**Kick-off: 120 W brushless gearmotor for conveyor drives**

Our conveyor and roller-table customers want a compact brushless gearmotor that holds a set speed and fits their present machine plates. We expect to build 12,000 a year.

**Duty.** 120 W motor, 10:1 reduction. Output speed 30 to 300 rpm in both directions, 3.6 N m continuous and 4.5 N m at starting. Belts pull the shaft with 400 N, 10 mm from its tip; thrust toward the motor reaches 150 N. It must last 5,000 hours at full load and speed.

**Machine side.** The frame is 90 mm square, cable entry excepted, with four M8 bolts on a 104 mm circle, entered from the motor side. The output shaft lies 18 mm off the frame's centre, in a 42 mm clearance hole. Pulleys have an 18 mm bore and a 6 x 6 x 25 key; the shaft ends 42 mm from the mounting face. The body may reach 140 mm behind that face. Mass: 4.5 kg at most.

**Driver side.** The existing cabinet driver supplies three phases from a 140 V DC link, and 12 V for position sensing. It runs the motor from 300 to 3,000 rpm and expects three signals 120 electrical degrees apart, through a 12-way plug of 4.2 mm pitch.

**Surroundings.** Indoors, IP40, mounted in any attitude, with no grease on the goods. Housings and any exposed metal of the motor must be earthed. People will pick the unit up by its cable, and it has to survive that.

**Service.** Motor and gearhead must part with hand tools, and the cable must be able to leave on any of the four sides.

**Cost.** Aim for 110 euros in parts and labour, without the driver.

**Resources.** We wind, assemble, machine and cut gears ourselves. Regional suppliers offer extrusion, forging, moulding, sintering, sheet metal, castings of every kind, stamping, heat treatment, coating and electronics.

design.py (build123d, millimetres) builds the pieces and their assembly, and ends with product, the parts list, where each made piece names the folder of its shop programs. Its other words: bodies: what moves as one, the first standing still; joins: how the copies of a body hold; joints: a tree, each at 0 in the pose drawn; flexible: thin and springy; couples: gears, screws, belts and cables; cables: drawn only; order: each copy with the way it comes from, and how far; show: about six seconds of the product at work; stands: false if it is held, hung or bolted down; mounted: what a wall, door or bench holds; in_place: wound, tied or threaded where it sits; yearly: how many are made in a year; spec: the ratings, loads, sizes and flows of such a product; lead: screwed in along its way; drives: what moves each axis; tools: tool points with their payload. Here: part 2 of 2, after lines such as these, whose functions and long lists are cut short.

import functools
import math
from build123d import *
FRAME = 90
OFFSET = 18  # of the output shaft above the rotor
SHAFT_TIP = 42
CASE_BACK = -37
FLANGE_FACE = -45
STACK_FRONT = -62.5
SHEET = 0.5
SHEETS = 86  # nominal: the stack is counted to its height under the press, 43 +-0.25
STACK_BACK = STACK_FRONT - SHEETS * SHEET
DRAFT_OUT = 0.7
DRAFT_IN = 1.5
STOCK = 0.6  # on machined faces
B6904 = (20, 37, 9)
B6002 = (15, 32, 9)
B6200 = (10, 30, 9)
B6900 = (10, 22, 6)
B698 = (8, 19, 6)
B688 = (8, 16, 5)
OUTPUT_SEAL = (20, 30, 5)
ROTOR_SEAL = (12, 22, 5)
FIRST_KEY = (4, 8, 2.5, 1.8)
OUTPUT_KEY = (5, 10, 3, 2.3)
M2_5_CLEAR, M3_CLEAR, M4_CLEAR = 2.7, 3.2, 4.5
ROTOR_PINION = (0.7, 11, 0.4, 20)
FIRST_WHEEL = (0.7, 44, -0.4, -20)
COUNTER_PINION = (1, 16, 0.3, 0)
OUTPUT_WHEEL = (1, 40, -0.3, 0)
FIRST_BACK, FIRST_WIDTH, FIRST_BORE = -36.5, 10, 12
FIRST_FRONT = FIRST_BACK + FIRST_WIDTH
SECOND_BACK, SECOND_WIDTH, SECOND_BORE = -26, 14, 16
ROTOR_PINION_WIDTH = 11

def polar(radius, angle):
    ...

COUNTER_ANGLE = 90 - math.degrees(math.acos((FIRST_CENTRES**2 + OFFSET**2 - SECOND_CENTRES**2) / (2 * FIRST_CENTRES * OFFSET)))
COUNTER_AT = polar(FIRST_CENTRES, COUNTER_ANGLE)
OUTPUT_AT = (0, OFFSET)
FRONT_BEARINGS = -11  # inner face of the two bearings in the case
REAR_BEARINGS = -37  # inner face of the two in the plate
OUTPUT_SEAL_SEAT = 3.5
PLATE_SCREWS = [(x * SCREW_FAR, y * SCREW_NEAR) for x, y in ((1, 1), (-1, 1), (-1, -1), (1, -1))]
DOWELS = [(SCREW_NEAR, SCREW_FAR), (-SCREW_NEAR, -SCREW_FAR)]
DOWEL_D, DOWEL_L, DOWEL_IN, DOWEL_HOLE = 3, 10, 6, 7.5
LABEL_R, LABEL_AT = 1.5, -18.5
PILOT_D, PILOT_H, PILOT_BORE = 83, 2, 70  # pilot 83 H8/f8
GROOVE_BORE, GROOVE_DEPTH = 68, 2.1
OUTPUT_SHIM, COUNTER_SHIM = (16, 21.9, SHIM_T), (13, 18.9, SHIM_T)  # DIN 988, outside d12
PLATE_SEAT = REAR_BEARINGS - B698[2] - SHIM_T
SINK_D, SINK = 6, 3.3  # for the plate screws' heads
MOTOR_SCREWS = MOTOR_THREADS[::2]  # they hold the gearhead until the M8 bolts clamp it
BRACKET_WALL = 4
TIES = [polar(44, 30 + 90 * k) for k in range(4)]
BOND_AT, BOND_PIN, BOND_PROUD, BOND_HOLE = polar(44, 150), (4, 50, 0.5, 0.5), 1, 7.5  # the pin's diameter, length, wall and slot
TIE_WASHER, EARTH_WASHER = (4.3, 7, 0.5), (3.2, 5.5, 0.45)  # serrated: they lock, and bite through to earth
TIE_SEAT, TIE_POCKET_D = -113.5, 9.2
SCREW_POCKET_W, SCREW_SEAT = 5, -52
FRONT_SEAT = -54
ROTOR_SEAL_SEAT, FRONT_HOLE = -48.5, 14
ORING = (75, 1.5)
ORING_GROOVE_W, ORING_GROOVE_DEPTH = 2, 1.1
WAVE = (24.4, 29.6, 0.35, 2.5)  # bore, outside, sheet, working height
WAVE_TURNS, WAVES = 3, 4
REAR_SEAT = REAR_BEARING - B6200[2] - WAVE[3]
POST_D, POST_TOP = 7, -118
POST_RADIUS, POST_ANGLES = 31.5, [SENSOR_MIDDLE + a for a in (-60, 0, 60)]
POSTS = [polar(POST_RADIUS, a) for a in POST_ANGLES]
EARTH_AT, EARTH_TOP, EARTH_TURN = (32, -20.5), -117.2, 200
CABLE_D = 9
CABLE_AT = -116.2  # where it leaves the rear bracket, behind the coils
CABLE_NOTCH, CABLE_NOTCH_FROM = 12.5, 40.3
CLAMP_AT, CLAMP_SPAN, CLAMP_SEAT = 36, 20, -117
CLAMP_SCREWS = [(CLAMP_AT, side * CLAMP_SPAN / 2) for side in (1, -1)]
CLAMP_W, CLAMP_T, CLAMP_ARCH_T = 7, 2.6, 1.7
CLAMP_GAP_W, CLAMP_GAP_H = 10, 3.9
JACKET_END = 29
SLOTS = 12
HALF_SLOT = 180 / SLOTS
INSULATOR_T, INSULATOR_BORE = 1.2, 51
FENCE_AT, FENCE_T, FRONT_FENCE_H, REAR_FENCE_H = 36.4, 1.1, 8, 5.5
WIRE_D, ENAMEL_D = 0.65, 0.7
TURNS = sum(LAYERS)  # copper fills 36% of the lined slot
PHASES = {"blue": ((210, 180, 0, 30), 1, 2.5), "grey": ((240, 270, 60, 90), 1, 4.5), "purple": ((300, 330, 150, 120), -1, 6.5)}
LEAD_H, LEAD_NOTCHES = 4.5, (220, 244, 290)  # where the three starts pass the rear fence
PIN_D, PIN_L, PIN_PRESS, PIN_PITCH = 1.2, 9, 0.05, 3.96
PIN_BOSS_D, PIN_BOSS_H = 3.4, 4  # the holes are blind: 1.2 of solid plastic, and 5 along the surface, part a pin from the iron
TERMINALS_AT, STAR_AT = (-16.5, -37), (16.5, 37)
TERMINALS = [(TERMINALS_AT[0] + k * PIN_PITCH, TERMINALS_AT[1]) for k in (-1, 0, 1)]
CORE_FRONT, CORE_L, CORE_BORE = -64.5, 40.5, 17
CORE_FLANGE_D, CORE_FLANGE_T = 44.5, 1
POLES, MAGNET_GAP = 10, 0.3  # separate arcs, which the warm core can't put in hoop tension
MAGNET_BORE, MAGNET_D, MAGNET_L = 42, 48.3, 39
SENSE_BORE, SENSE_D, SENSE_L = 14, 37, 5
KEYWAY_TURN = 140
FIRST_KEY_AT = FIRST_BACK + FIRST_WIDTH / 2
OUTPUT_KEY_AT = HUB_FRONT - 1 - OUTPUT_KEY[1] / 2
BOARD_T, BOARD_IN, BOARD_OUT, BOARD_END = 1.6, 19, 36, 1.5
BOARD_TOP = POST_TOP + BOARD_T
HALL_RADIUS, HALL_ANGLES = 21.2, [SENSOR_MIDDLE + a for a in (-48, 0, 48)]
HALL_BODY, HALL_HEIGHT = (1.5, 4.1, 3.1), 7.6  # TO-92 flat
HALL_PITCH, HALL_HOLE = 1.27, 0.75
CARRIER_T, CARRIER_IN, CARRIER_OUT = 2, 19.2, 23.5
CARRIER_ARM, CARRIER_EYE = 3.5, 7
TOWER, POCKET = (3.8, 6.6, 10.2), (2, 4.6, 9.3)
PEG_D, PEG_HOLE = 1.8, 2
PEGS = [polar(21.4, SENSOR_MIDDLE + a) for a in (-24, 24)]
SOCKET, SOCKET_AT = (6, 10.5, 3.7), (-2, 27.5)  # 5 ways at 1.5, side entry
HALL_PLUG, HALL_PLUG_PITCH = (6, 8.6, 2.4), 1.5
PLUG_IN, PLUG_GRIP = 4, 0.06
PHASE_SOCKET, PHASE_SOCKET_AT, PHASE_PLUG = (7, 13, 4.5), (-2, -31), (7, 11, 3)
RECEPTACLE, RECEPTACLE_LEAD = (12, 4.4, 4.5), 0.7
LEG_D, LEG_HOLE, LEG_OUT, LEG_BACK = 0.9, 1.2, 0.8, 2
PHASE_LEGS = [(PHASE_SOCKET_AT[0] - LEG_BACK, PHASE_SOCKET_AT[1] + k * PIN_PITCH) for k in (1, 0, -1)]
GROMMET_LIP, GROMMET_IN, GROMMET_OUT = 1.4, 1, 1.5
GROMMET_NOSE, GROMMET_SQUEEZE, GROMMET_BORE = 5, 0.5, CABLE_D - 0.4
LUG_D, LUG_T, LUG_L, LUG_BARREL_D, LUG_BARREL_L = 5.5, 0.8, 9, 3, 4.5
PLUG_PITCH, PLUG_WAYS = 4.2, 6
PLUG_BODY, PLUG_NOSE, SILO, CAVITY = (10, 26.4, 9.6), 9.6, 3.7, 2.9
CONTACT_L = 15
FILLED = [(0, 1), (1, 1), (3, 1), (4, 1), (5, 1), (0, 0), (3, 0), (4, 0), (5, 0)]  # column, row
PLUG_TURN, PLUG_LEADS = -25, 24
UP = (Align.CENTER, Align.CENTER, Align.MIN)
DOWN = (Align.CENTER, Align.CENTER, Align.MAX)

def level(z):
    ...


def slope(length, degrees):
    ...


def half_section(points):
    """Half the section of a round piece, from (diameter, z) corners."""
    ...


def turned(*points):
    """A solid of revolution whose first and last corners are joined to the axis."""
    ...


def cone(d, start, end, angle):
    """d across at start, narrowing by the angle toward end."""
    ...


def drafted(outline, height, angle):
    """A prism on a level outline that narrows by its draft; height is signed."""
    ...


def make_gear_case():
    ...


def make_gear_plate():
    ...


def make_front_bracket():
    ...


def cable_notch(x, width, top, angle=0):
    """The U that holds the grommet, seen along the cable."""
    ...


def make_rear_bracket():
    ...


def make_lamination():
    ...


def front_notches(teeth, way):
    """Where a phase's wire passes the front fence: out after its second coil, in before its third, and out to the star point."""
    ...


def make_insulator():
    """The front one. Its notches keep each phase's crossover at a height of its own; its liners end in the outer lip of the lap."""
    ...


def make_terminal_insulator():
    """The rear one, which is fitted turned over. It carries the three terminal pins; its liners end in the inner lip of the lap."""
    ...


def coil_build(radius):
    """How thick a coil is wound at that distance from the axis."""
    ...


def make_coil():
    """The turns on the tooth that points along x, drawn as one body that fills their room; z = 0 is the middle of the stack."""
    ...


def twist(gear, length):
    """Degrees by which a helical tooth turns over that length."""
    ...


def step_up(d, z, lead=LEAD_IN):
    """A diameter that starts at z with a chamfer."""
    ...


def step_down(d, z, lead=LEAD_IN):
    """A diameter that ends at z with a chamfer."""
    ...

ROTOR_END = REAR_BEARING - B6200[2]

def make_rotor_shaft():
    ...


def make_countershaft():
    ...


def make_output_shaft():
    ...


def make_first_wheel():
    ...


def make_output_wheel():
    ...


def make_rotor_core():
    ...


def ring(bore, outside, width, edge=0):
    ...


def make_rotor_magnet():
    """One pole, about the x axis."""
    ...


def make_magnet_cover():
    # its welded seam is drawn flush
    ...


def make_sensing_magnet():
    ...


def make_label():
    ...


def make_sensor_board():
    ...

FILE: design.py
def make_sensor_carrier():
    with BuildPart() as carrier:
        with BuildSketch():
            with BuildLine():
                middle = CenterArc((0, 0), (CARRIER_IN + CARRIER_OUT) / 2, POST_ANGLES[0], POST_ANGLES[-1] - POST_ANGLES[0])
            SlotArc(middle, CARRIER_OUT - CARRIER_IN)
            for angle in POST_ANGLES:
                with Locations(polar((CARRIER_OUT - 2 + POST_RADIUS) / 2, angle)):
                    Rectangle(POST_RADIUS - CARRIER_OUT + 2, CARRIER_ARM, rotation=angle)
            with Locations(*POSTS):
                Circle(CARRIER_EYE / 2)
                Circle(M3_CLEAR / 2, mode=Mode.SUBTRACT)
        extrude(amount=CARRIER_T)
        for angle in HALL_ANGLES:
            for size, mode in ((TOWER, Mode.ADD), (POCKET, Mode.SUBTRACT)):
                with BuildSketch():
                    with Locations(polar(HALL_RADIUS, angle)):
                        Rectangle(*size[:2], rotation=angle)
                extrude(amount=size[2], taper=0.6, mode=mode)
        with Locations(*PEGS):
            add(cone(PEG_D, 0, -BOARD_T, 2))
    return carrier.part


@functools.cache
def make_grommet():
    """Fills the cable notch; the stack presses it down on the cable."""
    inner, outer, top = FRAME / 2 - BRACKET_WALL - 0.2, FRAME / 2 - 0.1, STACK_BACK + GROMMET_SQUEEZE
    with BuildPart() as grommet:
        extrude(cable_notch(inner, CABLE_NOTCH + GROMMET_SQUEEZE, top, DRAFT_IN), amount=outer - inner, dir=(1, 0, 0))
        with Locations((inner, 0, CABLE_AT)):
            Box(GROMMET_IN, CABLE_NOTCH + 2 * GROMMET_LIP, top - CABLE_AT, align=(Align.MAX, Align.CENTER, Align.MIN))
        extrude(cable_notch(outer, CABLE_NOTCH + 2 * GROMMET_LIP, top), amount=GROMMET_OUT, dir=(1, 0, 0))
        with Locations(Plane.YZ.offset(outer) * Pos(0, CABLE_AT)):
            add(cone(CABLE_NOTCH + 1, 0, GROMMET_NOSE, 10))
            Cylinder(GROMMET_BORE / 2, 4 * GROMMET_NOSE, mode=Mode.SUBTRACT)
    return grommet.part


def clamp_arch(grow):
    """The room under the clamp, or with its wall the outside, seen along the cable."""
    wide, high = CLAMP_GAP_W / 2 + grow, CLAMP_GAP_H + grow
    with BuildSketch(Plane.YZ) as arch:
        Polygon((-wide, 0), (wide, 0), (wide - slope(high, 5), high), (slope(high, 5) - wide, high), align=None)
        fillet(arch.vertices().group_by(Axis.Y)[-1], CLAMP_GAP_H - 0.5 + grow)
    return arch.sketch


def make_cable_clamp():
    """A saddle whose lugs lie on z = 0; the cable runs along x."""
    with BuildSketch() as plan:
        SlotCenterToCenter(CLAMP_SPAN, CLAMP_W, rotation=90)
    with BuildPart() as clamp:
        with Locations((0, 0, CLAMP_T / 2)):
            Box(CLAMP_W, CLAMP_SPAN + CLAMP_W, CLAMP_T)
        extrude(clamp_arch(CLAMP_ARCH_T), amount=CLAMP_W / 2, both=True)
        add(drafted(plan.sketch, CLAMP_GAP_H + CLAMP_ARCH_T, 1), mode=Mode.INTERSECT)
        extrude(clamp_arch(0), amount=CLAMP_W, both=True, mode=Mode.SUBTRACT)
        with GridLocations(0, CLAMP_SPAN, 1, 2):
            Cylinder(M3_CLEAR / 2, CLAMP_T, align=UP, mode=Mode.SUBTRACT)
    return clamp.part


# Bought parts
def bearing_rings(size):
    """Inner and outer ring of a shielded ball bearing."""
    bore, outside, width = size
    land = bore + 0.32 * (outside - bore)
    with BuildPart() as inner:
        revolve(half_section([(bore, 0.3), (bore + 0.6, 0), (land, 0), (land, width), (bore + 0.6, width), (bore, width - 0.3)]), Axis.Z)
    lip = outside - 0.3 * (outside - bore)
    with BuildPart() as outer:
        revolve(half_section([(land + 0.2, 0.3), (lip, 0.3), (lip, 0), *step_up(outside, 0, 0.3), *step_down(outside, width, 0.3),
                              (lip, width), (lip, width - 0.3), (land + 0.2, width - 0.3)]), Axis.Z)
    return inner.part, outer.part


def lip_seal(size):
    """The air side lies on z = 0."""
    d, outside, width = size
    casing = [(0.93, 0), (1, 0.1), (1, 0.9), (0.93, 1), (0.76, 1), (0.72, 0.95), (0.72, 0.28)]
    lip = [(0.3, 0.28), (0.25, 0.42), (0.3, 0.56), (0.41, 0.62), (0.41, 0.72), (0.36, 0.88), (0.3, 0.95), (0.23, 0.95), (0, 0.72), (0.205, 0.28), (0.22, 0)]
    with BuildPart() as seal:
        revolve(half_section([*[(d + a * (outside - d), b * width) for a, b in casing], *[(d + 2 * a * width, b * width) for a, b in lip]]), Axis.Z)
    return seal.part


def parallel_key(size):
    with BuildPart() as key:
        with BuildSketch():
            SlotOverall(size[1], size[0])
        extrude(amount=size[0])
        chamfer(key.edges().filter_by(Plane.XY), 0.2)
    return key.part


def cap_screw(d, length, head_d, key):
    with BuildPart() as screw:
        add(turned(*step_up(d, -length, 0.12 * d), (d, 0), (head_d, 0), *step_down(head_d, d, 0.1 * d)))
        with BuildSketch(level(d)):
            RegularPolygon(key / 2, 6, major_radius=False)
        extrude(amount=-0.55 * d, mode=Mode.SUBTRACT)
    return screw.part


def button_screw(length):
    with BuildPart() as screw:
        add(turned(*step_up(3, -length, 0.36), (3, 0), (5.7, 0), (5.7, 0.25), (5.2, 0.66), (4, 1.25), (2.6, 1.65)))
        with BuildSketch(level(1.65)):
            RegularPolygon(1, 6, major_radius=False)
        extrude(amount=-1.1, mode=Mode.SUBTRACT)
    return screw.part


def make_dowel():
    return turned((DOWEL_D - 0.35, 0), (DOWEL_D, 0.6), *step_down(DOWEL_D, DOWEL_L, 0.3))


def o_ring(size):
    with BuildPart() as seal:
        Torus(sum(size) / 2, size[1] / 2)
    return seal.part


def make_bond_pin():
    d, length, wall, slot = BOND_PIN
    with BuildPart() as pin:
        revolve(half_section([(d - 2 * wall, 0), (d - wall, 0), (d, 0.7), (d, length - 0.7), (d - wall, length), (d - 2 * wall, length)]), Axis.Z)
        Box(d, slot, length, align=(Align.MIN, Align.CENTER, Align.MIN), mode=Mode.SUBTRACT)
    return pin.part


def make_terminal_pin():
    # the barbs of its foot are drawn plain
    return turned(*step_up(PIN_D, 0, 0.2), (PIN_D, PIN_L - 0.8), (PIN_D / 3, PIN_L))


def make_wave_washer():
    # its turns are drawn as closed rings, crest on crest
    bore, outside, sheet, height = WAVE
    touch = 0.03
    rise = (height - sheet - (WAVE_TURNS + 1) * (sheet - touch)) / WAVE_TURNS
    edges = [Edge.make_spline([(*polar(d / 2, a), rise / 2 * (1 + math.sin(math.radians(WAVES * a)))) for a in (k * 7.5 for k in range(48))], periodic=True)
             for d in (bore + touch, outside - touch)]
    with BuildPart() as turn:
        extrude(Face.make_surface_from_curves(*edges), amount=sheet, dir=(0, 0, 1))
    with BuildPart() as washer:
        for k in range(WAVE_TURNS):
            with Locations(Pos(Z=sheet - touch + k * (rise + sheet - touch)) * Rot(Z=k * 180 / WAVES)):
                add(turn.part)
        with Locations((0, 0, 0), (0, 0, height - sheet)):  # the flat end turns
            add(ring(bore, outside, sheet))
    return washer.part


def make_hall_sensor():
    """Stands on the board's top at z = 0."""
    with BuildPart() as sensor:
        with Locations((0, 0, HALL_HEIGHT)):
            Box(*HALL_BODY)
        with Locations((0, 0, HALL_HEIGHT)):
            with GridLocations(0, HALL_PITCH, 1, 3):
                Cylinder(0.25, HALL_HEIGHT + BOARD_T + 1, align=DOWN)
    return sensor.part


def board_plug(size, grip=0):
    length, width, height = size
    with BuildPart() as plug:
        Box(length, width - grip, height, align=(Align.MIN, Align.CENTER, Align.CENTER))
        with Locations((0, 0, height / 2)):
            Box(length, 1, 0.6, align=(Align.MIN, Align.CENTER, Align.CENTER))  # its key
    return plug.part


def board_socket(size, plug):
    """Stands on the board's top at z = 0, with its mouth toward +x."""
    with BuildPart() as socket:
        Box(*size, align=UP)
        with Locations((size[0] / 2 - PLUG_IN, 0, size[2] / 2)):
            add(board_plug(plug, PLUG_GRIP), mode=Mode.SUBTRACT)
    return socket.part


def make_phase_socket():
    with BuildPart() as socket:
        add(board_socket(PHASE_SOCKET, PHASE_PLUG))
        with Locations((-LEG_BACK, 0)):
            with GridLocations(0, PIN_PITCH, 1, len(PHASES)):
                Cylinder(LEG_D / 2, BOARD_T + LEG_OUT, align=DOWN)
    return socket.part


def make_phase_receptacle():
    """Stands on the board's top at z = 0; a funnel leads each pin into its spring contact."""
    top, bore = RECEPTACLE[2], PIN_D - PLUG_GRIP / 2
    with BuildPart() as receptacle:
        Box(*RECEPTACLE, align=UP)
        with GridLocations(PIN_PITCH, 0, len(PHASES), 1):
            Cylinder(LEG_D / 2, BOARD_T + LEG_OUT, align=DOWN)
            add(turned((bore + 2 * RECEPTACLE_LEAD, top), (bore, top - RECEPTACLE_LEAD), (bore, 0.3)), mode=Mode.SUBTRACT)
    return receptacle.part


def make_earth_terminal():
    with BuildPart() as lug:
        with BuildSketch():
            Circle(LUG_D / 2)
            Rectangle(LUG_L - 1, LUG_BARREL_D - 0.4, align=(Align.MIN, Align.CENTER))
            Circle(M3_CLEAR / 2, mode=Mode.SUBTRACT)
        extrude(amount=LUG_T)
        with BuildSketch(Plane.YZ.offset(LUG_L)):
            with Locations((0, LUG_BARREL_D / 2 + 0.1)):
                Circle(LUG_BARREL_D / 2)
        extrude(amount=-LUG_BARREL_L)
    return lug.part


def plug_way(column, row):
    return (column - (PLUG_WAYS - 1) / 2) * PLUG_PITCH, PLUG_BODY[2] / 2 + (row - 0.5) * PLUG_PITCH


def make_plug():
    """Lies on z = 0; the wires come in at x = 0."""
    length, _, height = PLUG_BODY
    ways = [(column, row) for column in range(PLUG_WAYS) for row in (0, 1)]
    with BuildPart() as plug:
        Box(*PLUG_BODY, align=(Align.MIN, Align.CENTER, Align.MIN))
        for column, row in ways:
            with BuildSketch(Plane.YZ.offset(length)) as silo:
                with Locations(plug_way(column, row)):
                    Rectangle(SILO, SILO)
                if (column % 4 in (0, 3)) == bool(row):  # bevelled silos key the plug
                    chamfer(silo.vertices().group_by(Axis.Y)[0], 0.6)
            extrude(amount=PLUG_NOSE)
        with BuildSketch(Plane.YZ):
            with Locations(*[plug_way(*way) for way in ways]):
                RectangleRounded(CAVITY, CAVITY, 0.6)
        extrude(amount=length + PLUG_NOSE, mode=Mode.SUBTRACT)
        with BuildSketch(Plane.XZ.shift_origin((length, 0, height))):  # the latch
            Polygon((-3, 0), (-1.5, 0), (-1.5, 1.8), (5, 1.8), (5, 0.6), (6, 0.6), (7.5, 2.2), (7.5, 3), (-5, 3), (-9, 4), (-9, 2.8), (-5, 1.8), (-3, 1.8), align=None)
        extrude(amount=1.8, both=True)
    return plug.part


def make_contact():
    with BuildPart() as contact:
        with BuildSketch(Plane.YZ):
            RectangleRounded(CAVITY, CAVITY, 0.6)
        extrude(amount=CONTACT_L)
        with BuildSketch(Plane.YZ.offset(CONTACT_L)):
            Rectangle(1.9, 1.9)
        extrude(amount=-CONTACT_L / 2, mode=Mode.SUBTRACT)
    return contact.part


# Where things stand in the product: the shafts run along x
AXIS = Location(Plane(origin=(0, 0, FRAME / 2), x_dir=(0, 1, 0), z_dir=(1, 0, 0)))
FLIP = Rot(X=180)


def at(z=0, xy=(0, 0), turn=0):
    return AXIS * Pos(*xy, z) * Rot(Z=turn)


def point(x, y, z):
    return [z, x, y + FRAME / 2]


def meshed(turn, gear, mate, toward):
    """How far the mate is turned when the gear stands at turn; toward is the way from the gear to the mate."""
    return toward + 180 + (180 - gear[1] * (turn - toward)) / mate[1]


TO_COUNTER = math.degrees(math.atan2(COUNTER_AT[1] - OFFSET, COUNTER_AT[0]))
COUNTER_TURN = meshed(KEYWAY_TURN, OUTPUT_WHEEL, COUNTER_PINION, TO_COUNTER)
ROTOR_TURN = meshed(COUNTER_TURN, FIRST_WHEEL, ROTOR_PINION, COUNTER_ANGLE + 180) - twist(ROTOR_PINION, (ROTOR_PINION_WIDTH - FIRST_WIDTH) / 2)
KEY_LIES = Location(Plane(origin=(0, 0, 0), x_dir=(0, 0, 1), z_dir=(1, 0, 0)))
STACK_MIDDLE = (STACK_FRONT + STACK_BACK) / 2
MAGNET_BACK = CORE_FRONT - CORE_FLANGE_T - MAGNET_L
HALL_PLUG_AT, PHASE_PLUG_AT = ((x + size[0] / 2 - PLUG_IN, y) for (x, y), size in ((SOCKET_AT, SOCKET), (PHASE_SOCKET_AT, PHASE_SOCKET)))
HALL_PLUG_Z, PHASE_PLUG_Z = (BOARD_TOP + size[2] / 2 for size in (SOCKET, PHASE_SOCKET))
CABLE_RUN = [(CABLE_AT, 50, 45), (-118, 74, 38), (-131, 94, 24), (-163, 102, 29), (-179, 92, 57), (-159, 78, 86), (-117, 69, 90), (-76, 52, 95),
             (-39, 61, 76), (-26, 86, 48), (-26, 121, 40), (-39, 152, 34), (-68, 160, 20), (-89, 138, 7), (-85, 105, 5), (-59, 85, PLUG_BODY[2] / 2)]
JACKET_TIP = Pos(*CABLE_RUN[-1][:2]) * Rot(Z=PLUG_TURN)
PLUG_PLACE = JACKET_TIP * Pos(X=PLUG_LEADS)
CONTACT_IN = PLUG_BODY[0] + PLUG_NOSE - CONTACT_L - 0.6

if __name__ == "__main__":
    lamination, coil, magnet, pin = make_lamination(), make_coil(), make_rotor_magnet(), make_terminal_pin()
    main_inner, main_outer = bearing_rings(B6904)
    end_inner, end_outer = bearing_rings(B6900)
    rear_inner, rear_outer = bearing_rings(B698)
    small_inner, small_outer = bearing_rings(B688)
    drive_inner, drive_outer = bearing_rings(B6002)
    tail_inner, tail_outer = bearing_rings(B6200)
    tie_screw, plate_screw, motor_screw = cap_screw(4, 60, 7, 3), cap_screw(3, 12, 5.5, 2.5), cap_screw(2.5, 12, 4.5, 2)
    board_screw, dowel, washer, sensor, contact = button_screw(8), make_dowel(), ring(*TIE_WASHER), make_hall_sensor(), make_contact()
    label_height = FRAME / 2 - slope(LABEL_AT - CASE_BACK + STOCK, DRAFT_OUT)
    assembly = Compound(children=[
        at() * make_gear_case(),  # Gear case-1
        at() * make_gear_plate(),  # Gear plate-1
        at(LABEL_AT, (0, label_height)) * Rot(X=-90 + DRAFT_OUT) * make_label(),  # Label-1
        *[at(CASE_BACK + DOWEL_IN, xy) * FLIP * dowel for xy in DOWELS],  # Dowel
        *[at(FLANGE_FACE + SINK, xy) * FLIP * plate_screw for xy in PLATE_SCREWS],  # Plate screw
        at(PLATE_SEAT, OUTPUT_AT) * ring(*OUTPUT_SHIM),  # Output shim-1
        at(PLATE_SEAT, COUNTER_AT) * ring(*COUNTER_SHIM),  # Counter shim-1
        at(OUTPUT_SEAL_SEAT, OUTPUT_AT) * FLIP * lip_seal(OUTPUT_SEAL),  # Output seal-1
        at(0, OUTPUT_AT, KEYWAY_TURN) * make_output_shaft(),  # Output shaft-1
        at(SECOND_BACK, OUTPUT_AT, KEYWAY_TURN) * make_output_wheel(),  # Output wheel-1
        at(OUTPUT_KEY_AT, OUTPUT_AT, KEYWAY_TURN) * Pos(X=SECOND_BORE / 2 - OUTPUT_KEY[2]) * KEY_LIES * parallel_key(OUTPUT_KEY),  # Output wheel key-1
        at(FRONT_BEARINGS, OUTPUT_AT) * main_inner,  # Output bearing inner ring-1
        at(FRONT_BEARINGS, OUTPUT_AT) * main_outer,  # Output bearing outer ring-1
        at(0, COUNTER_AT, COUNTER_TURN) * make_countershaft(),  # Countershaft-1
        at(FIRST_BACK, COUNTER_AT, COUNTER_TURN) * make_first_wheel(),  # First wheel-1
        at(FIRST_KEY_AT, COUNTER_AT, COUNTER_TURN) * Pos(X=FIRST_BORE / 2 - FIRST_KEY[2]) * KEY_LIES * parallel_key(FIRST_KEY),  # First wheel key-1
        at(FRONT_BEARINGS, COUNTER_AT) * small_inner,  # Countershaft bearing inner ring-1
        at(FRONT_BEARINGS, COUNTER_AT) * small_outer,  # Countershaft bearing outer ring-1
        at(REAR_BEARINGS - B698[2], COUNTER_AT) * rear_inner,  # Counter end bearing inner ring-1
        at(REAR_BEARINGS - B698[2], COUNTER_AT) * rear_outer,  # Counter end bearing outer ring-1
        at(REAR_BEARINGS - B6900[2], OUTPUT_AT) * end_inner,  # Output end bearing inner ring-1
        at(REAR_BEARINGS - B6900[2], OUTPUT_AT) * end_outer,  # Output end bearing outer ring-1
        at() * make_front_bracket(),  # Front bracket-1
        at(FLANGE_FACE + (PILOT_H - ORING_GROOVE_DEPTH + GROOVE_DEPTH) / 2) * o_ring(ORING),  # Pilot O-ring-1
        at(ROTOR_SEAL_SEAT - ROTOR_SEAL[2]) * lip_seal(ROTOR_SEAL),  # Rotor seal-1
        *[at(SCREW_SEAT, xy) * FLIP * motor_screw for xy in MOTOR_SCREWS],  # Motor screw
        *[at(STACK_BACK + k * SHEET) * lamination for k in range(SHEETS)],  # Stator lamination
        at(STACK_FRONT + BOND_PROUD, BOND_AT) * FLIP * make_bond_pin(),  # Bond pin-1
        at(STACK_FRONT) * make_insulator(),  # Insulator-1
        at(STACK_BACK) * FLIP * make_terminal_insulator(),  # Terminal insulator-1
        *[at(STACK_BACK - INSULATOR_T, xy) * FLIP * pin for xy in TERMINALS],  # Terminal pin
        at(STACK_FRONT + INSULATOR_T, STAR_AT) * pin,  # Star pin-1
        *[at(STACK_MIDDLE, turn=-k * 360 / SLOTS) * coil for k in range(SLOTS)],  # Stator coil
        at(turn=ROTOR_TURN) * make_rotor_shaft(),  # Rotor shaft-1
        at(CORE_FRONT) * FLIP * make_rotor_core(),  # Rotor core-1
        *[at(MAGNET_BACK, turn=k * 360 / POLES) * magnet for k in range(POLES)],  # Rotor magnet
        at(MAGNET_BACK) * make_magnet_cover(),  # Magnet cover-1
        at(STACK_BACK - SENSE_L) * make_sensing_magnet(),  # Sensing magnet-1
        at(FRONT_SEAT - B6002[2]) * drive_inner,  # Front bearing inner ring-1
        at(FRONT_SEAT - B6002[2]) * drive_outer,  # Front bearing outer ring-1
        at(ROTOR_END) * tail_inner,  # Rear bearing inner ring-1
        at(ROTOR_END) * tail_outer,  # Rear bearing outer ring-1
        at(REAR_SEAT) * make_wave_washer(),  # Wave washer-1
        at() * make_rear_bracket(),  # Rear bracket-1
        *[at(TIE_SEAT, xy) * FLIP * washer for xy in TIES],  # Tie washer
        *[at(TIE_SEAT - TIE_WASHER[2], xy) * FLIP * tie_screw for xy in TIES],  # Tie screw
        at(POST_TOP) * make_sensor_board(),  # Sensor board-1
        at(BOARD_TOP) * make_sensor_carrier(),  # Sensor carrier-1
        *[at(BOARD_TOP, polar(HALL_RADIUS, a), a) * sensor for a in HALL_ANGLES],  # Hall sensor
        at(BOARD_TOP, SOCKET_AT) * board_socket(SOCKET, HALL_PLUG),  # Hall socket-1
        at(HALL_PLUG_Z, HALL_PLUG_AT) * board_plug(HALL_PLUG),  # Hall plug-1
        at(BOARD_TOP, TERMINALS_AT) * make_phase_receptacle(),  # Phase receptacle-1
        at(BOARD_TOP, PHASE_SOCKET_AT) * make_phase_socket(),  # Phase socket-1
        at(PHASE_PLUG_Z, PHASE_PLUG_AT) * board_plug(PHASE_PLUG),  # Phase plug-1
        *[at(BOARD_TOP + CARRIER_T, xy) * board_screw for xy in POSTS],  # Board screw
        at(EARTH_TOP, EARTH_AT, EARTH_TURN) * make_earth_terminal(),  # Earth terminal-1
        at(EARTH_TOP + LUG_T, EARTH_AT) * ring(*EARTH_WASHER),  # Earth washer-1
        at(EARTH_TOP + LUG_T + EARTH_WASHER[2], EARTH_AT) * button_screw(6),  # Earth screw-1
        at() * make_grommet(),  # Grommet-1
        at(CLAMP_SEAT, (CLAMP_AT, 0)) * make_cable_clamp(),  # Cable clamp-1
        *[at(CLAMP_SEAT + CLAMP_T, xy) * board_screw for xy in CLAMP_SCREWS],  # Clamp screw
        PLUG_PLACE * make_plug(),  # Plug-1
        *[PLUG_PLACE * Pos(CONTACT_IN, *plug_way(*way)) * contact for way in FILLED],  # Plug contact
    ])


def copies(name, count):
    return [f"{name}-{k + 1}" for k in range(count)]


def rings(name):
    return [f"{name} inner ring-1", f"{name} outer ring-1"]


def put(names, way, travel):
    return {"put": [names] if isinstance(names, str) else names, "from": way, "travel": travel}


def cable(d, finish, points):
    return {"d": d, "finish": finish, "through": [["frame", list(p)] for p in points]}


def on_end(end, xy, height):
    """A point so high above the stack's front (1) or rear (-1) end."""
    return point(*xy, STACK_MIDDLE + end * (SHEETS * SHEET / 2 + height))


def coil_head(angle, end, radius=31.5):
    return on_end(end, polar(radius, angle), INSULATOR_T + coil_build(radius))


def by_fence(angle, off):
    """The place at that angle, so far outside the fence's twelve flats."""
    return polar((FENCE_AT + off) / math.cos(math.radians((angle + HALF_SLOT) % (2 * HALF_SLOT) - HALF_SLOT)), angle)


def through_notch(angle, end, height):
    """The wire from a coil's head out through the fence."""
    return [coil_head(angle, end), on_end(end, by_fence(angle, -FENCE_T - 0.7), height), on_end(end, by_fence(angle, -FENCE_T / 2), height)]


def round_fence(start, sweep, end, height):
    """The wire drawn tight on the outside of the fence, between two angles."""
    count = max(round(abs(sweep) / 5), 1)
    return [on_end(end, by_fence(start + sweep * k / count, WIRE_D), height) for k in range(count + 1)]


def winding(teeth, way, height, lead, terminal):
    """One phase's wire outside its coils: from its terminal pin, between neighbours, across to the far pair and on to the star pin."""
    out, back, last = front_notches(teeth, way)
    to_pin, to_star = (math.degrees(math.atan2(y, x)) % 360 - start for (x, y), start in ((terminal, lead), (STAR_AT, last)))
    near = lambda sweep: math.copysign(max(abs(sweep) - 8, 0), sweep)
    runs = [[*through_notch(lead, -1, LEAD_H), *round_fence(lead, near(to_pin), -1, LEAD_H)[1:] * bool(near(to_pin)), on_end(-1, terminal, LEAD_H + WIRE_D)],
            *[[coil_head(a + (b - a) * share, 1) for share in (0.2, 0.5, 0.8)] for a, b in (teeth[:2], teeth[2:])],
            [*through_notch(out, 1, height), *round_fence(out, way * (way * (back - out) % 360), 1, height), *through_notch(back, 1, height)[::-1]],
            [*through_notch(last, 1, height), *round_fence(last, near(to_star), 1, height), on_end(1, STAR_AT, PIN_BOSS_H + height / 2)]]
    return [cable(WIRE_D, ENAMEL, run) for run in runs]


def plug_lead(way, d, finish):
    y, z = plug_way(*way)
    middle = PLUG_BODY[2] / 2
    spots = [(0, y / 3.5, (z + middle) / 2), (PLUG_LEADS / 2, y * 0.65, z), (PLUG_LEADS - 3, y, z), (PLUG_LEADS + CONTACT_IN, y, z)]
    return cable(d, finish, [(JACKET_TIP * Pos(*spot)).position for spot in spots])


def phase_core(k, finish):
    """A core from the jacket's end, close round the hub, to the phase plug."""
    y, z, mouth = PHASE_LEGS[k][1], CABLE_AT + (1 - k) * 1.7, PHASE_PLUG_AT[0] + PHASE_PLUG[0]
    return cable(1.6, finish, [point(JACKET_END, -0.8, z), point(24, -2.5, z), point(*polar(21.5, -25), z), point(*polar(22.5 + k, -48), z),
                               point(11.5 + 1.2 * k, y + 4.5, PHASE_PLUG_Z), point(mouth + 2.5, y + 0.3, PHASE_PLUG_Z), point(mouth, y, PHASE_PLUG_Z)])


def earth_core():
    """It has the most slack of all cores, so that it is the last to be pulled."""
    z = EARTH_TOP + LUG_BARREL_D / 2
    mouth, ahead = ([a + b for a, b in zip(EARTH_AT, polar(LUG_L + more, EARTH_TURN))] for more in (0, 3))
    return cable(1.6, "green plastic", [point(JACKET_END, -2.8, CABLE_AT), point(25.5, -5.5, CABLE_AT), point(22, -12, z), point(17, -19, z), point(17, -23, z), point(*ahead, z), point(*mouth, z)])


def hall_lead(k, finish):
    y = HALL_PLUG_AT[1] + (k - 2) * HALL_PLUG_PITCH
    z, mouth = CABLE_AT + (k - 2) * 0.95, HALL_PLUG_AT[0] + HALL_PLUG[0]
    return cable(0.9, finish, [point(JACKET_END, 2.5, z), point(25.5, 4.5, z), point(*polar(23 + k / 2, 28), z), point(*polar(y - 1, 50), HALL_PLUG_Z),
                               point(*polar(y, 70), HALL_PLUG_Z), point(mouth, y, HALL_PLUG_Z)])


FRONT, BACK, ABOVE = [1, 0, 0], [-1, 0, 0], [0, 0, 1]
PAINT, ENAMEL = "#494d5a paint", "#b4602e paint"
LAMINATIONS, COILS, MAGNETS = copies("Stator lamination", SHEETS), copies("Stator coil", SLOTS), copies("Rotor magnet", POLES)
INSULATORS, PINS = ["Insulator-1", "Terminal insulator-1"], copies("Terminal pin", len(PHASES))
HALL_COLOURS = ("yellow", "green", "brown", "red", "orange")
SIDE_OF = lambda turn: [0, *polar(1, turn)]
PIN_PART = {"bought": "barbed terminal pin 1.2 x 9, 5 A", "material": "brass, tinned", "finish": "tin", "grams": 0.08}

product = {
    "name": "Brushless gearmotor 120 W, 90 mm frame, ratio 10",
    "yearly": 12000,
    "pieces": {
        "Gear case": {"folder": "gear_case", "material": "aluminium A380", "finish": PAINT},
        "Gear plate": {"folder": "gear_plate", "material": "aluminium A380", "finish": "aluminium"},
        "Front bracket": {"folder": "front_bracket", "material": "aluminium A380", "finish": PAINT},
        "Rear bracket": {"folder": "rear_bracket", "material": "aluminium A380", "finish": PAINT},
        "Label": {"folder": "label", "material": "PET", "finish": "white plastic"},
        "Output shaft": {"folder": "output_shaft", "material": "steel C45", "finish": "ground steel"},
        "Output wheel": {"folder": "output_wheel", "material": "case-hardening steel 16MnCr5", "finish": "steel"},
        "Countershaft": {"folder": "countershaft", "material": "case-hardening steel 16MnCr5", "finish": "steel"},
        "First wheel": {"folder": "first_wheel", "material": "case-hardening steel 16MnCr5", "finish": "steel"},
        "Rotor shaft": {"folder": "rotor_shaft", "material": "case-hardening steel 16MnCr5", "finish": "steel"},
        "Rotor core": {"folder": "rotor_core", "material": "free-cutting steel 11SMnPb30", "finish": "steel"},
        "Magnet cover": {"folder": "magnet_cover", "material": "stainless steel 304", "finish": "stainless steel"},
        "Stator lamination": {"folder": "stator_lamination", "material": "electrical steel M400-50A", "finish": "#4a423c blackened steel"},
        "Insulator": {"folder": "insulator", "material": "PBT-GF30 V0", "finish": "white plastic"},
        "Terminal insulator": {"folder": "terminal_insulator", "material": "PBT-GF30 V0", "finish": "white plastic"},
        "Cable clamp": {"folder": "cable_clamp", "material": "PA6-GF30 V0", "finish": "black plastic"},
        "Sensor carrier": {"folder": "sensor_carrier", "material": "PBT-GF30 V0", "finish": "black plastic"},
        "Sensor board": {"folder": "sensor_board", "material": "FR4", "finish": "green plastic"},
        "Grommet": {"folder": "grommet", "material": "rubber NBR", "finish": "black rubber"},
        # The wire is bought and wound on the teeth here
        "Stator coil": {"bought": f"enamelled copper winding wire {WIRE_D}, class E, {TURNS} turns", "material": "copper", "finish": "copper", "grams": 11.2},
        "Rotor magnet": {"bought": "sintered NdFeB arc magnet N35SH, R24.15 x R21 x 39, 35 degrees", "material": "neodymium", "finish": "nickel", "grams": 12.8},
        # Magnetised on the rotor, in one fixture with the main magnets and with its poles in line with theirs
        "Sensing magnet": {"bought": "bonded ferrite ring magnet 37 x 14 x 5, 10 poles", "material": "ferrite", "finish": "dark grey plastic", "grams": 17},

        **{f"Output bearing {part} ring": {"bought": "ball bearing 6904 ZZ, 20 x 37 x 9, 6.4 kN", "material": "bearing steel", "finish": "ground steel", "grams": grams}
           for part, grams in (("inner", 13), ("outer", 24))},
        **{f"{name} {part} ring": {"bought": f"BEARING {size}"} for part in ("inner", "outer")
           for name, size in (("Output end bearing", 6900), ("Counter end bearing", 698), ("Countershaft bearing", 688), ("Front bearing", 6002), ("Rear bearing", 6200))},
        "Output seal": {"bought": "rotary shaft seal 20 x 30 x 5, type A, nbr", "material": "rubber", "finish": "black rubber", "grams": 4},
        "Rotor seal": {"bought": "rotary shaft seal 12 x 22 x 5, type A, nbr", "material": "rubber", "finish": "black rubber", "grams": 3},
        "Pilot O-ring": {"bought": "ORING 75x1.5"},
        "Wave washer": {"bought": "crest-to-crest wave spring washer for bearing 6200, 29.6 x 24.4 x 0.35, 3 turns and shim ends, 5.1 high, 80 N at 2.5, solid at 1.75", "material": "spring steel", "finish": "bright steel", "grams": 3, "flexible": True},
        "Output shim": {"bought": "shim ring 16 x 22 x 0.5, steel, DIN 988", "material": "steel strip, cold rolled", "finish": "steel", "grams": 0.7},
        "Counter shim": {"bought": "shim ring 13 x 19 x 0.5, steel, DIN 988", "material": "steel strip, cold rolled", "finish": "steel", "grams": 0.6},
        "Tie washer": {"bought": "serrated safety washer S4, 4.3 x 7 x 0.5", "material": "spring steel", "finish": "zinc steel", "grams": 0.1},
        "Earth washer": {"bought": "serrated safety washer S3, 3.2 x 5.5 x 0.45", "material": "spring steel", "finish": "zinc steel", "grams": 0.05},
        "Output wheel key": {"bought": "parallel key DIN6885 A 5 x 5 x 10, steel C45", "material": "steel C45", "finish": "bright steel", "grams": 1.7},
        "First wheel key": {"bought": "parallel key DIN6885 A 4 x 4 x 8, steel C45", "material": "steel C45", "finish": "bright steel", "grams": 0.9},
        "Dowel": {"bought": "hardened dowel pin 3 m6 x 10, steel, ISO 8734", "material": "hardened steel, 60 HRC", "finish": "ground steel", "grams": 0.55},
        "Bond pin": {"bought": "slotted spring pin ISO 13337 4 x 50, light duty, 8 kN", "material": "spring steel", "finish": "zinc steel", "grams": 2.1, "flexible": True},
        # Plate, motor, board and clamp screws go in with a medium thread-locker
        "Plate screw": {"bought": "ISO4762 M3x12", "finish": "zinc steel"},
        "Tie screw": {"bought": "ISO4762 M4x60", "finish": "zinc steel"},
        "Motor screw": {"bought": "ISO4762 M2.5x12", "finish": "zinc steel"},
        "Board screw": {"bought": "ISO7380 M3x8", "finish": "zinc steel"},
        "Clamp screw": {"bought": "ISO7380 M3x8", "finish": "zinc steel"},
        "Earth screw": {"bought": "ISO7380 M3x6", "finish": "zinc steel"},
        "Earth terminal": {"bought": "bare ring terminal 1.25 mm2, M3", "material": "copper, tinned", "finish": "tin", "grams": 0.4},
        "Terminal pin": PIN_PART,
        "Star pin": PIN_PART,
        "Hall sensor": {"bought": "Hall latch, TO-92 flat, 4 to 24 V, open collector", "material": "epoxy", "finish": "black plastic", "grams": 0.1},
        "Hall socket": {"bought": "wire-to-board socket, 5 ways at 1.5, side entry, 1 A", "material": "nylon", "finish": "white plastic", "grams": 0.3},
        "Hall plug": {"bought": "wire-to-board plug, 5 ways at 1.5, 1 A", "material": "nylon", "finish": "white plastic", "grams": 0.2},
        "Phase receptacle": {"bought": "board receptacle for pins of 1.2, 3 ways at 3.96, top entry, 250 V 5 A", "material": "nylon", "finish": "white plastic", "grams": 0.5},
        "Phase socket": {"bought": "wire-to-board socket, 3 ways at 3.96, side entry, 250 V 3 A", "material": "nylon", "finish": "white plastic", "grams": 0.5},
        "Phase plug": {"bought": "wire-to-board plug, 3 ways at 3.96, 250 V 3 A", "material": "nylon", "finish": "white plastic", "grams": 0.4},
        "Plug": {"bought": "Mini-Fit plug, 12 ways at 4.2, with crimp contacts, 600 V 6 A", "material": "nylon", "finish": "#e6e4d6 plastic", "grams": 3},
        "Plug contact": {"bought": "Mini-Fit plug, 12 ways at 4.2, with crimp contacts, 600 V 6 A", "material": "brass, tinned", "finish": "tin", "grams": 0.15},
    },
    "bodies": {
        "frame": ["Gear case-1"],
        "output": ["Output shaft-1", "Output wheel-1", "Output wheel key-1", "Output bearing inner ring-1", "Output end bearing inner ring-1"],
        "countershaft": ["Countershaft-1", "First wheel-1", "First wheel key-1", "Countershaft bearing inner ring-1", "Counter end bearing inner ring-1"],
        "rotor": ["Rotor shaft-1", "Rotor core-1", *MAGNETS, "Magnet cover-1", "Sensing magnet-1", "Front bearing inner ring-1", "Rear bearing inner ring-1"],
    },
    "joins": [
        # The seals' rubber rims are 0.2 over their seats and drawn as fitted; plugs and pins hold by their locks and contacts, and pull out by hand
        *[[a, b, "press"] for a, b in (
            ("Output wheel-1", "Output shaft-1"), ("Output bearing inner ring-1", "Output shaft-1"), ("Output end bearing inner ring-1", "Output shaft-1"),
            ("First wheel-1", "Countershaft-1"), ("Countershaft bearing inner ring-1", "Countershaft-1"), ("Counter end bearing inner ring-1", "Countershaft-1"),
            ("Rotor core-1", "Rotor shaft-1"), ("Front bearing inner ring-1", "Rotor shaft-1"), ("Rear bearing inner ring-1", "Rotor shaft-1"),
            ("Output seal-1", "Gear case-1"), ("Dowel-1", "Gear case-1"), ("Dowel-2", "Gear case-1"),
            ("Rotor seal-1", "Front bracket-1"), ("Hall plug-1", "Hall socket-1"), ("Phase plug-1", "Phase socket-1"), ("Star pin-1", "Insulator-1"))],
        *[[pin, holder, "press"] for pin in PINS for holder in ("Terminal insulator-1", "Phase receptacle-1")],
        *[["Bond pin-1", part, "press"] for part in (*LAMINATIONS, "Rear bracket-1")],  # 4.2 to 4.4 when free, drawn as fitted
        *[[magnet, part, "glue"] for magnet in MAGNETS for part in ("Rotor core-1", "Magnet cover-1")],  # an elastic acrylic for 150 C, 0.1 thick on the core
        ["Sensing magnet-1", "Rotor shaft-1", "glue"], ["Label-1", "Gear case-1", "glue"],
        *[[a, b, "glue"] for a, b in zip(LAMINATIONS, LAMINATIONS[1:])],  # bonded by varnish, where a maker may interlock them in the die
        *[[coil, insulator, "glue"] for coil in COILS for insulator in INSULATORS],  # dipped and baked, which also fixes the crossovers
        *[[part, "Sensor board-1", "solder"] for part in (*copies("Hall sensor", 3), "Hall socket-1", "Phase socket-1", "Phase receptacle-1")],
    ],
    "joints": [
        {"name": "output", "type": "hinge", "on": "frame", "moves": "output", "at": point(*OUTPUT_AT, FRONT_BEARINGS), "axis": FRONT},
        {"name": "countershaft", "type": "hinge", "on": "frame", "moves": "countershaft", "at": point(*COUNTER_AT, FIRST_FRONT), "axis": FRONT},
        {"name": "rotor", "type": "hinge", "on": "frame", "moves": "rotor", "at": point(0, 0, STACK_MIDDLE), "axis": FRONT},
    ],
    "couples": [
        {"follows": "countershaft", "drive": "output", "ratio": -OUTPUT_WHEEL[1] / COUNTER_PINION[1], "between": ["Countershaft-1", "Output wheel-1"]},
        {"follows": "rotor", "drive": "countershaft", "ratio": -FIRST_WHEEL[1] / ROTOR_PINION[1], "between": ["Rotor shaft-1", "First wheel-1"]},
    ],
    "drives": [{"joint": "output", "by": ["Stator coil-1", "Rotor magnet-1"], "rated": 3.6, "peak": 4.5, "speed": 1800, "brake": False}],
    "tools": [{"on": "Output shaft-1", "at": point(*OUTPUT_AT, SHAFT_TIP - 10), "payload_kg": 40}],
    # Rails, both from the driver in its cabinet, through the 12-way plug:
    #   phases U, V, W: 140 V link, of which 3,000 rpm at rated load take 123 V; 0.365 N m/A and 0.77 ohm a phase; 1.2 A rated and 1.5 A starting,
    #     on three cores of 0.34 mm2 to the phase plug, then by tracks, receptacle and terminal pins to the coils; each returns through the star pin and the other two
    #   sensors: 12 V, 45 mA, on two cores of 0.08 mm2 to the board's socket; three more carry the Hall signals to the driver's inputs
    #   earth: one core of 0.34 mm2 to its own screw in the rear bracket; the bond pin earths every sheet of the stack, the tie screws the other housings
    # There is no brake, fan or stop button: an emergency stop cuts the driver's supply. Fuse and overload trip are the driver's.
    # The jacket is drawn as one cable, round under the clamp, with its nine cores only at both ends; the wraps on the pins are left out
    "cables": [
        cable(CABLE_D, "#2c2a2b rubber", [point(JACKET_END, 0, CABLE_AT), point(FRAME / 2 - 2, 0, CABLE_AT), *CABLE_RUN]),
        *[plug_lead(way, 1.6, f"{colour} plastic") for way, colour in zip(((0, 1), (1, 1), (0, 0), (3, 0)), (*PHASES, "green"))],
        *[plug_lead(way, 0.9, f"{colour} plastic") for way, colour in zip(((3, 1), (4, 1), (5, 1), (4, 0), (5, 0)), HALL_COLOURS)],
        *[hall_lead(k, f"{colour} plastic") for k, colour in enumerate(HALL_COLOURS)],
        *[phase_core(k, f"{colour} plastic") for k, colour in enumerate(PHASES)],
        earth_core(),
        *[run for phase, lead, terminal in zip(PHASES.values(), LEAD_NOTCHES, TERMINALS) for run in winding(*phase, lead, terminal)],
    ],
    "order": [
        put("Gear case-1", ABOVE, 100),
        put("Output seal-1", BACK, 45), put(copies("Dowel", 2), BACK, 12),
        {"group": "output", "steps": [
            {"put": ["Output shaft-1"]}, put("Output wheel key-1", SIDE_OF(KEYWAY_TURN), 12), put("Output wheel-1", BACK, 35),
            put(rings("Output bearing"), FRONT, 55), put(rings("Output end bearing"), BACK, 8)]},
        {"group": "countershaft", "steps": [
            {"put": ["Countershaft-1"]}, put("First wheel key-1", SIDE_OF(COUNTER_TURN), 10), put("First wheel-1", BACK, 20),
            put(rings("Countershaft bearing"), FRONT, 8), put(rings("Counter end bearing"), BACK, 8)]},
        {"group": "gear train", "steps": [{"put": ["@output"]}, put("@countershaft", SIDE_OF(TO_COUNTER), 15)]},
        put("@gear train", BACK, 85),
        # The rear bearings' height over the joint face and the depth of their seats are gauged, and the shims picked to suit
        {"group": "plate", "steps": [{"put": ["Gear plate-1"]}, put(["Output shim-1", "Counter shim-1"], FRONT, 10)]},
        # 30 g of grease, and a bead of flange sealant round the joint face inside all holes, go in before the plate and are not drawn
        put("@plate", BACK, 12), put(copies("Plate screw", 4), BACK, 18),
        {"group": "stator", "steps": [
            {"put": [LAMINATIONS[0]]}, *[put(sheet, FRONT, 5) for sheet in LAMINATIONS[1:]], put("Bond pin-1", BACK, 48),
            put("Insulator-1", FRONT, 25), put("Terminal insulator-1", BACK, 25), put("Star pin-1", FRONT, 10), put(PINS, BACK, 10), {"put": COILS, "in_place": "wound"}]},
        # Before the sensing magnet goes on, the rotor is balanced on its journals to G6.3 at 3,000 rpm, by drilling both ends of the core; the holes aren't drawn
        {"group": "rotor", "steps": [
            {"put": ["Rotor shaft-1"]}, put("Rotor core-1", BACK, 60), *[put(magnet, BACK, 60) for magnet in MAGNETS], put("Magnet cover-1", BACK, 60),
            put("Sensing magnet-1", BACK, 16), put(rings("Front bearing"), FRONT, 40), put(rings("Rear bearing"), BACK, 12)]},
        {"group": "sensors", "steps": [
            {"put": ["Sensor board-1"]}, put(["Hall socket-1", "Phase socket-1", "Phase receptacle-1"], FRONT, 8), put(copies("Hall sensor", 3), FRONT, 8), put("Sensor carrier-1", FRONT, 14)]},
        {"group": "rear end", "steps": [
            {"put": ["Rear bracket-1"]}, put("@sensors", FRONT, 20), put(copies("Board screw", 3), FRONT, 20), put("Grommet-1", FRONT, 22),
            put("Cable clamp-1", FRONT, 15), put(copies("Clamp screw", 2), FRONT, 20), put("Earth terminal-1", FRONT, 15), put("Earth washer-1", FRONT, 15), put("Earth screw-1", FRONT, 20),
            {"put": ["Hall plug-1", "Phase plug-1"], "path": [[0, 6, 0], [15, 0, 0]]}, put("Wave washer-1", FRONT, 20)]},
        {"group": "motor", "steps": [
            {"put": ["Front bracket-1"]}, put("Rotor seal-1", BACK, 20), put("@stator", BACK, 15), put("@rotor", BACK, 90), put("@rear end", BACK, 20),
            put(copies("Tie washer", 4), BACK, 15), put(copies("Tie screw", 4), BACK, 75), put("Pilot O-ring-1", FRONT, 20)]},
        {**put("@motor", BACK, 22), "lead": ROTOR_PINION_WIDTH * 360 / twist(ROTOR_PINION, ROTOR_PINION_WIDTH), "at": point(0, 0, 0)},
        put(copies("Motor screw", 2), BACK, 90), put("Label-1", ABOVE, 10),
        # The plug comes on its cable, which is threaded through the grommet before the rear end is built
        put(["Plug-1", *copies("Plug contact", len(FILLED))], ABOVE, 20),
    ],
    "show": [{"move": {"output": 360}, "seconds": 3, "steady": True}, {"move": {"output": 0}, "seconds": 3, "steady": True}],
    "stands": False,
    "mounted": ["Gear case-1"],
    "spec": {
        "grams": 4000,
        "volts": 140, "watts": 120, "ip": 40,
        "mates": [["Gear case-1", "PCD 104"]],
        "work": [{"drive": "rotor", "by": "motor", "out": "output", "travel": 36, "newtons": 3600, "rated": 400}],
        "loads": [{"on": "Output shaft-1", "newtons": 400, "way": [0, 0, -1], "at": point(*OUTPUT_AT, SHAFT_TIP - 10)},
                  {"on": "Output shaft-1", "newtons": 150, "way": BACK, "at": point(*OUTPUT_AT, SHAFT_TIP)},
                  {"joint": "output", "newton_metres": 3.6}],
    },
}
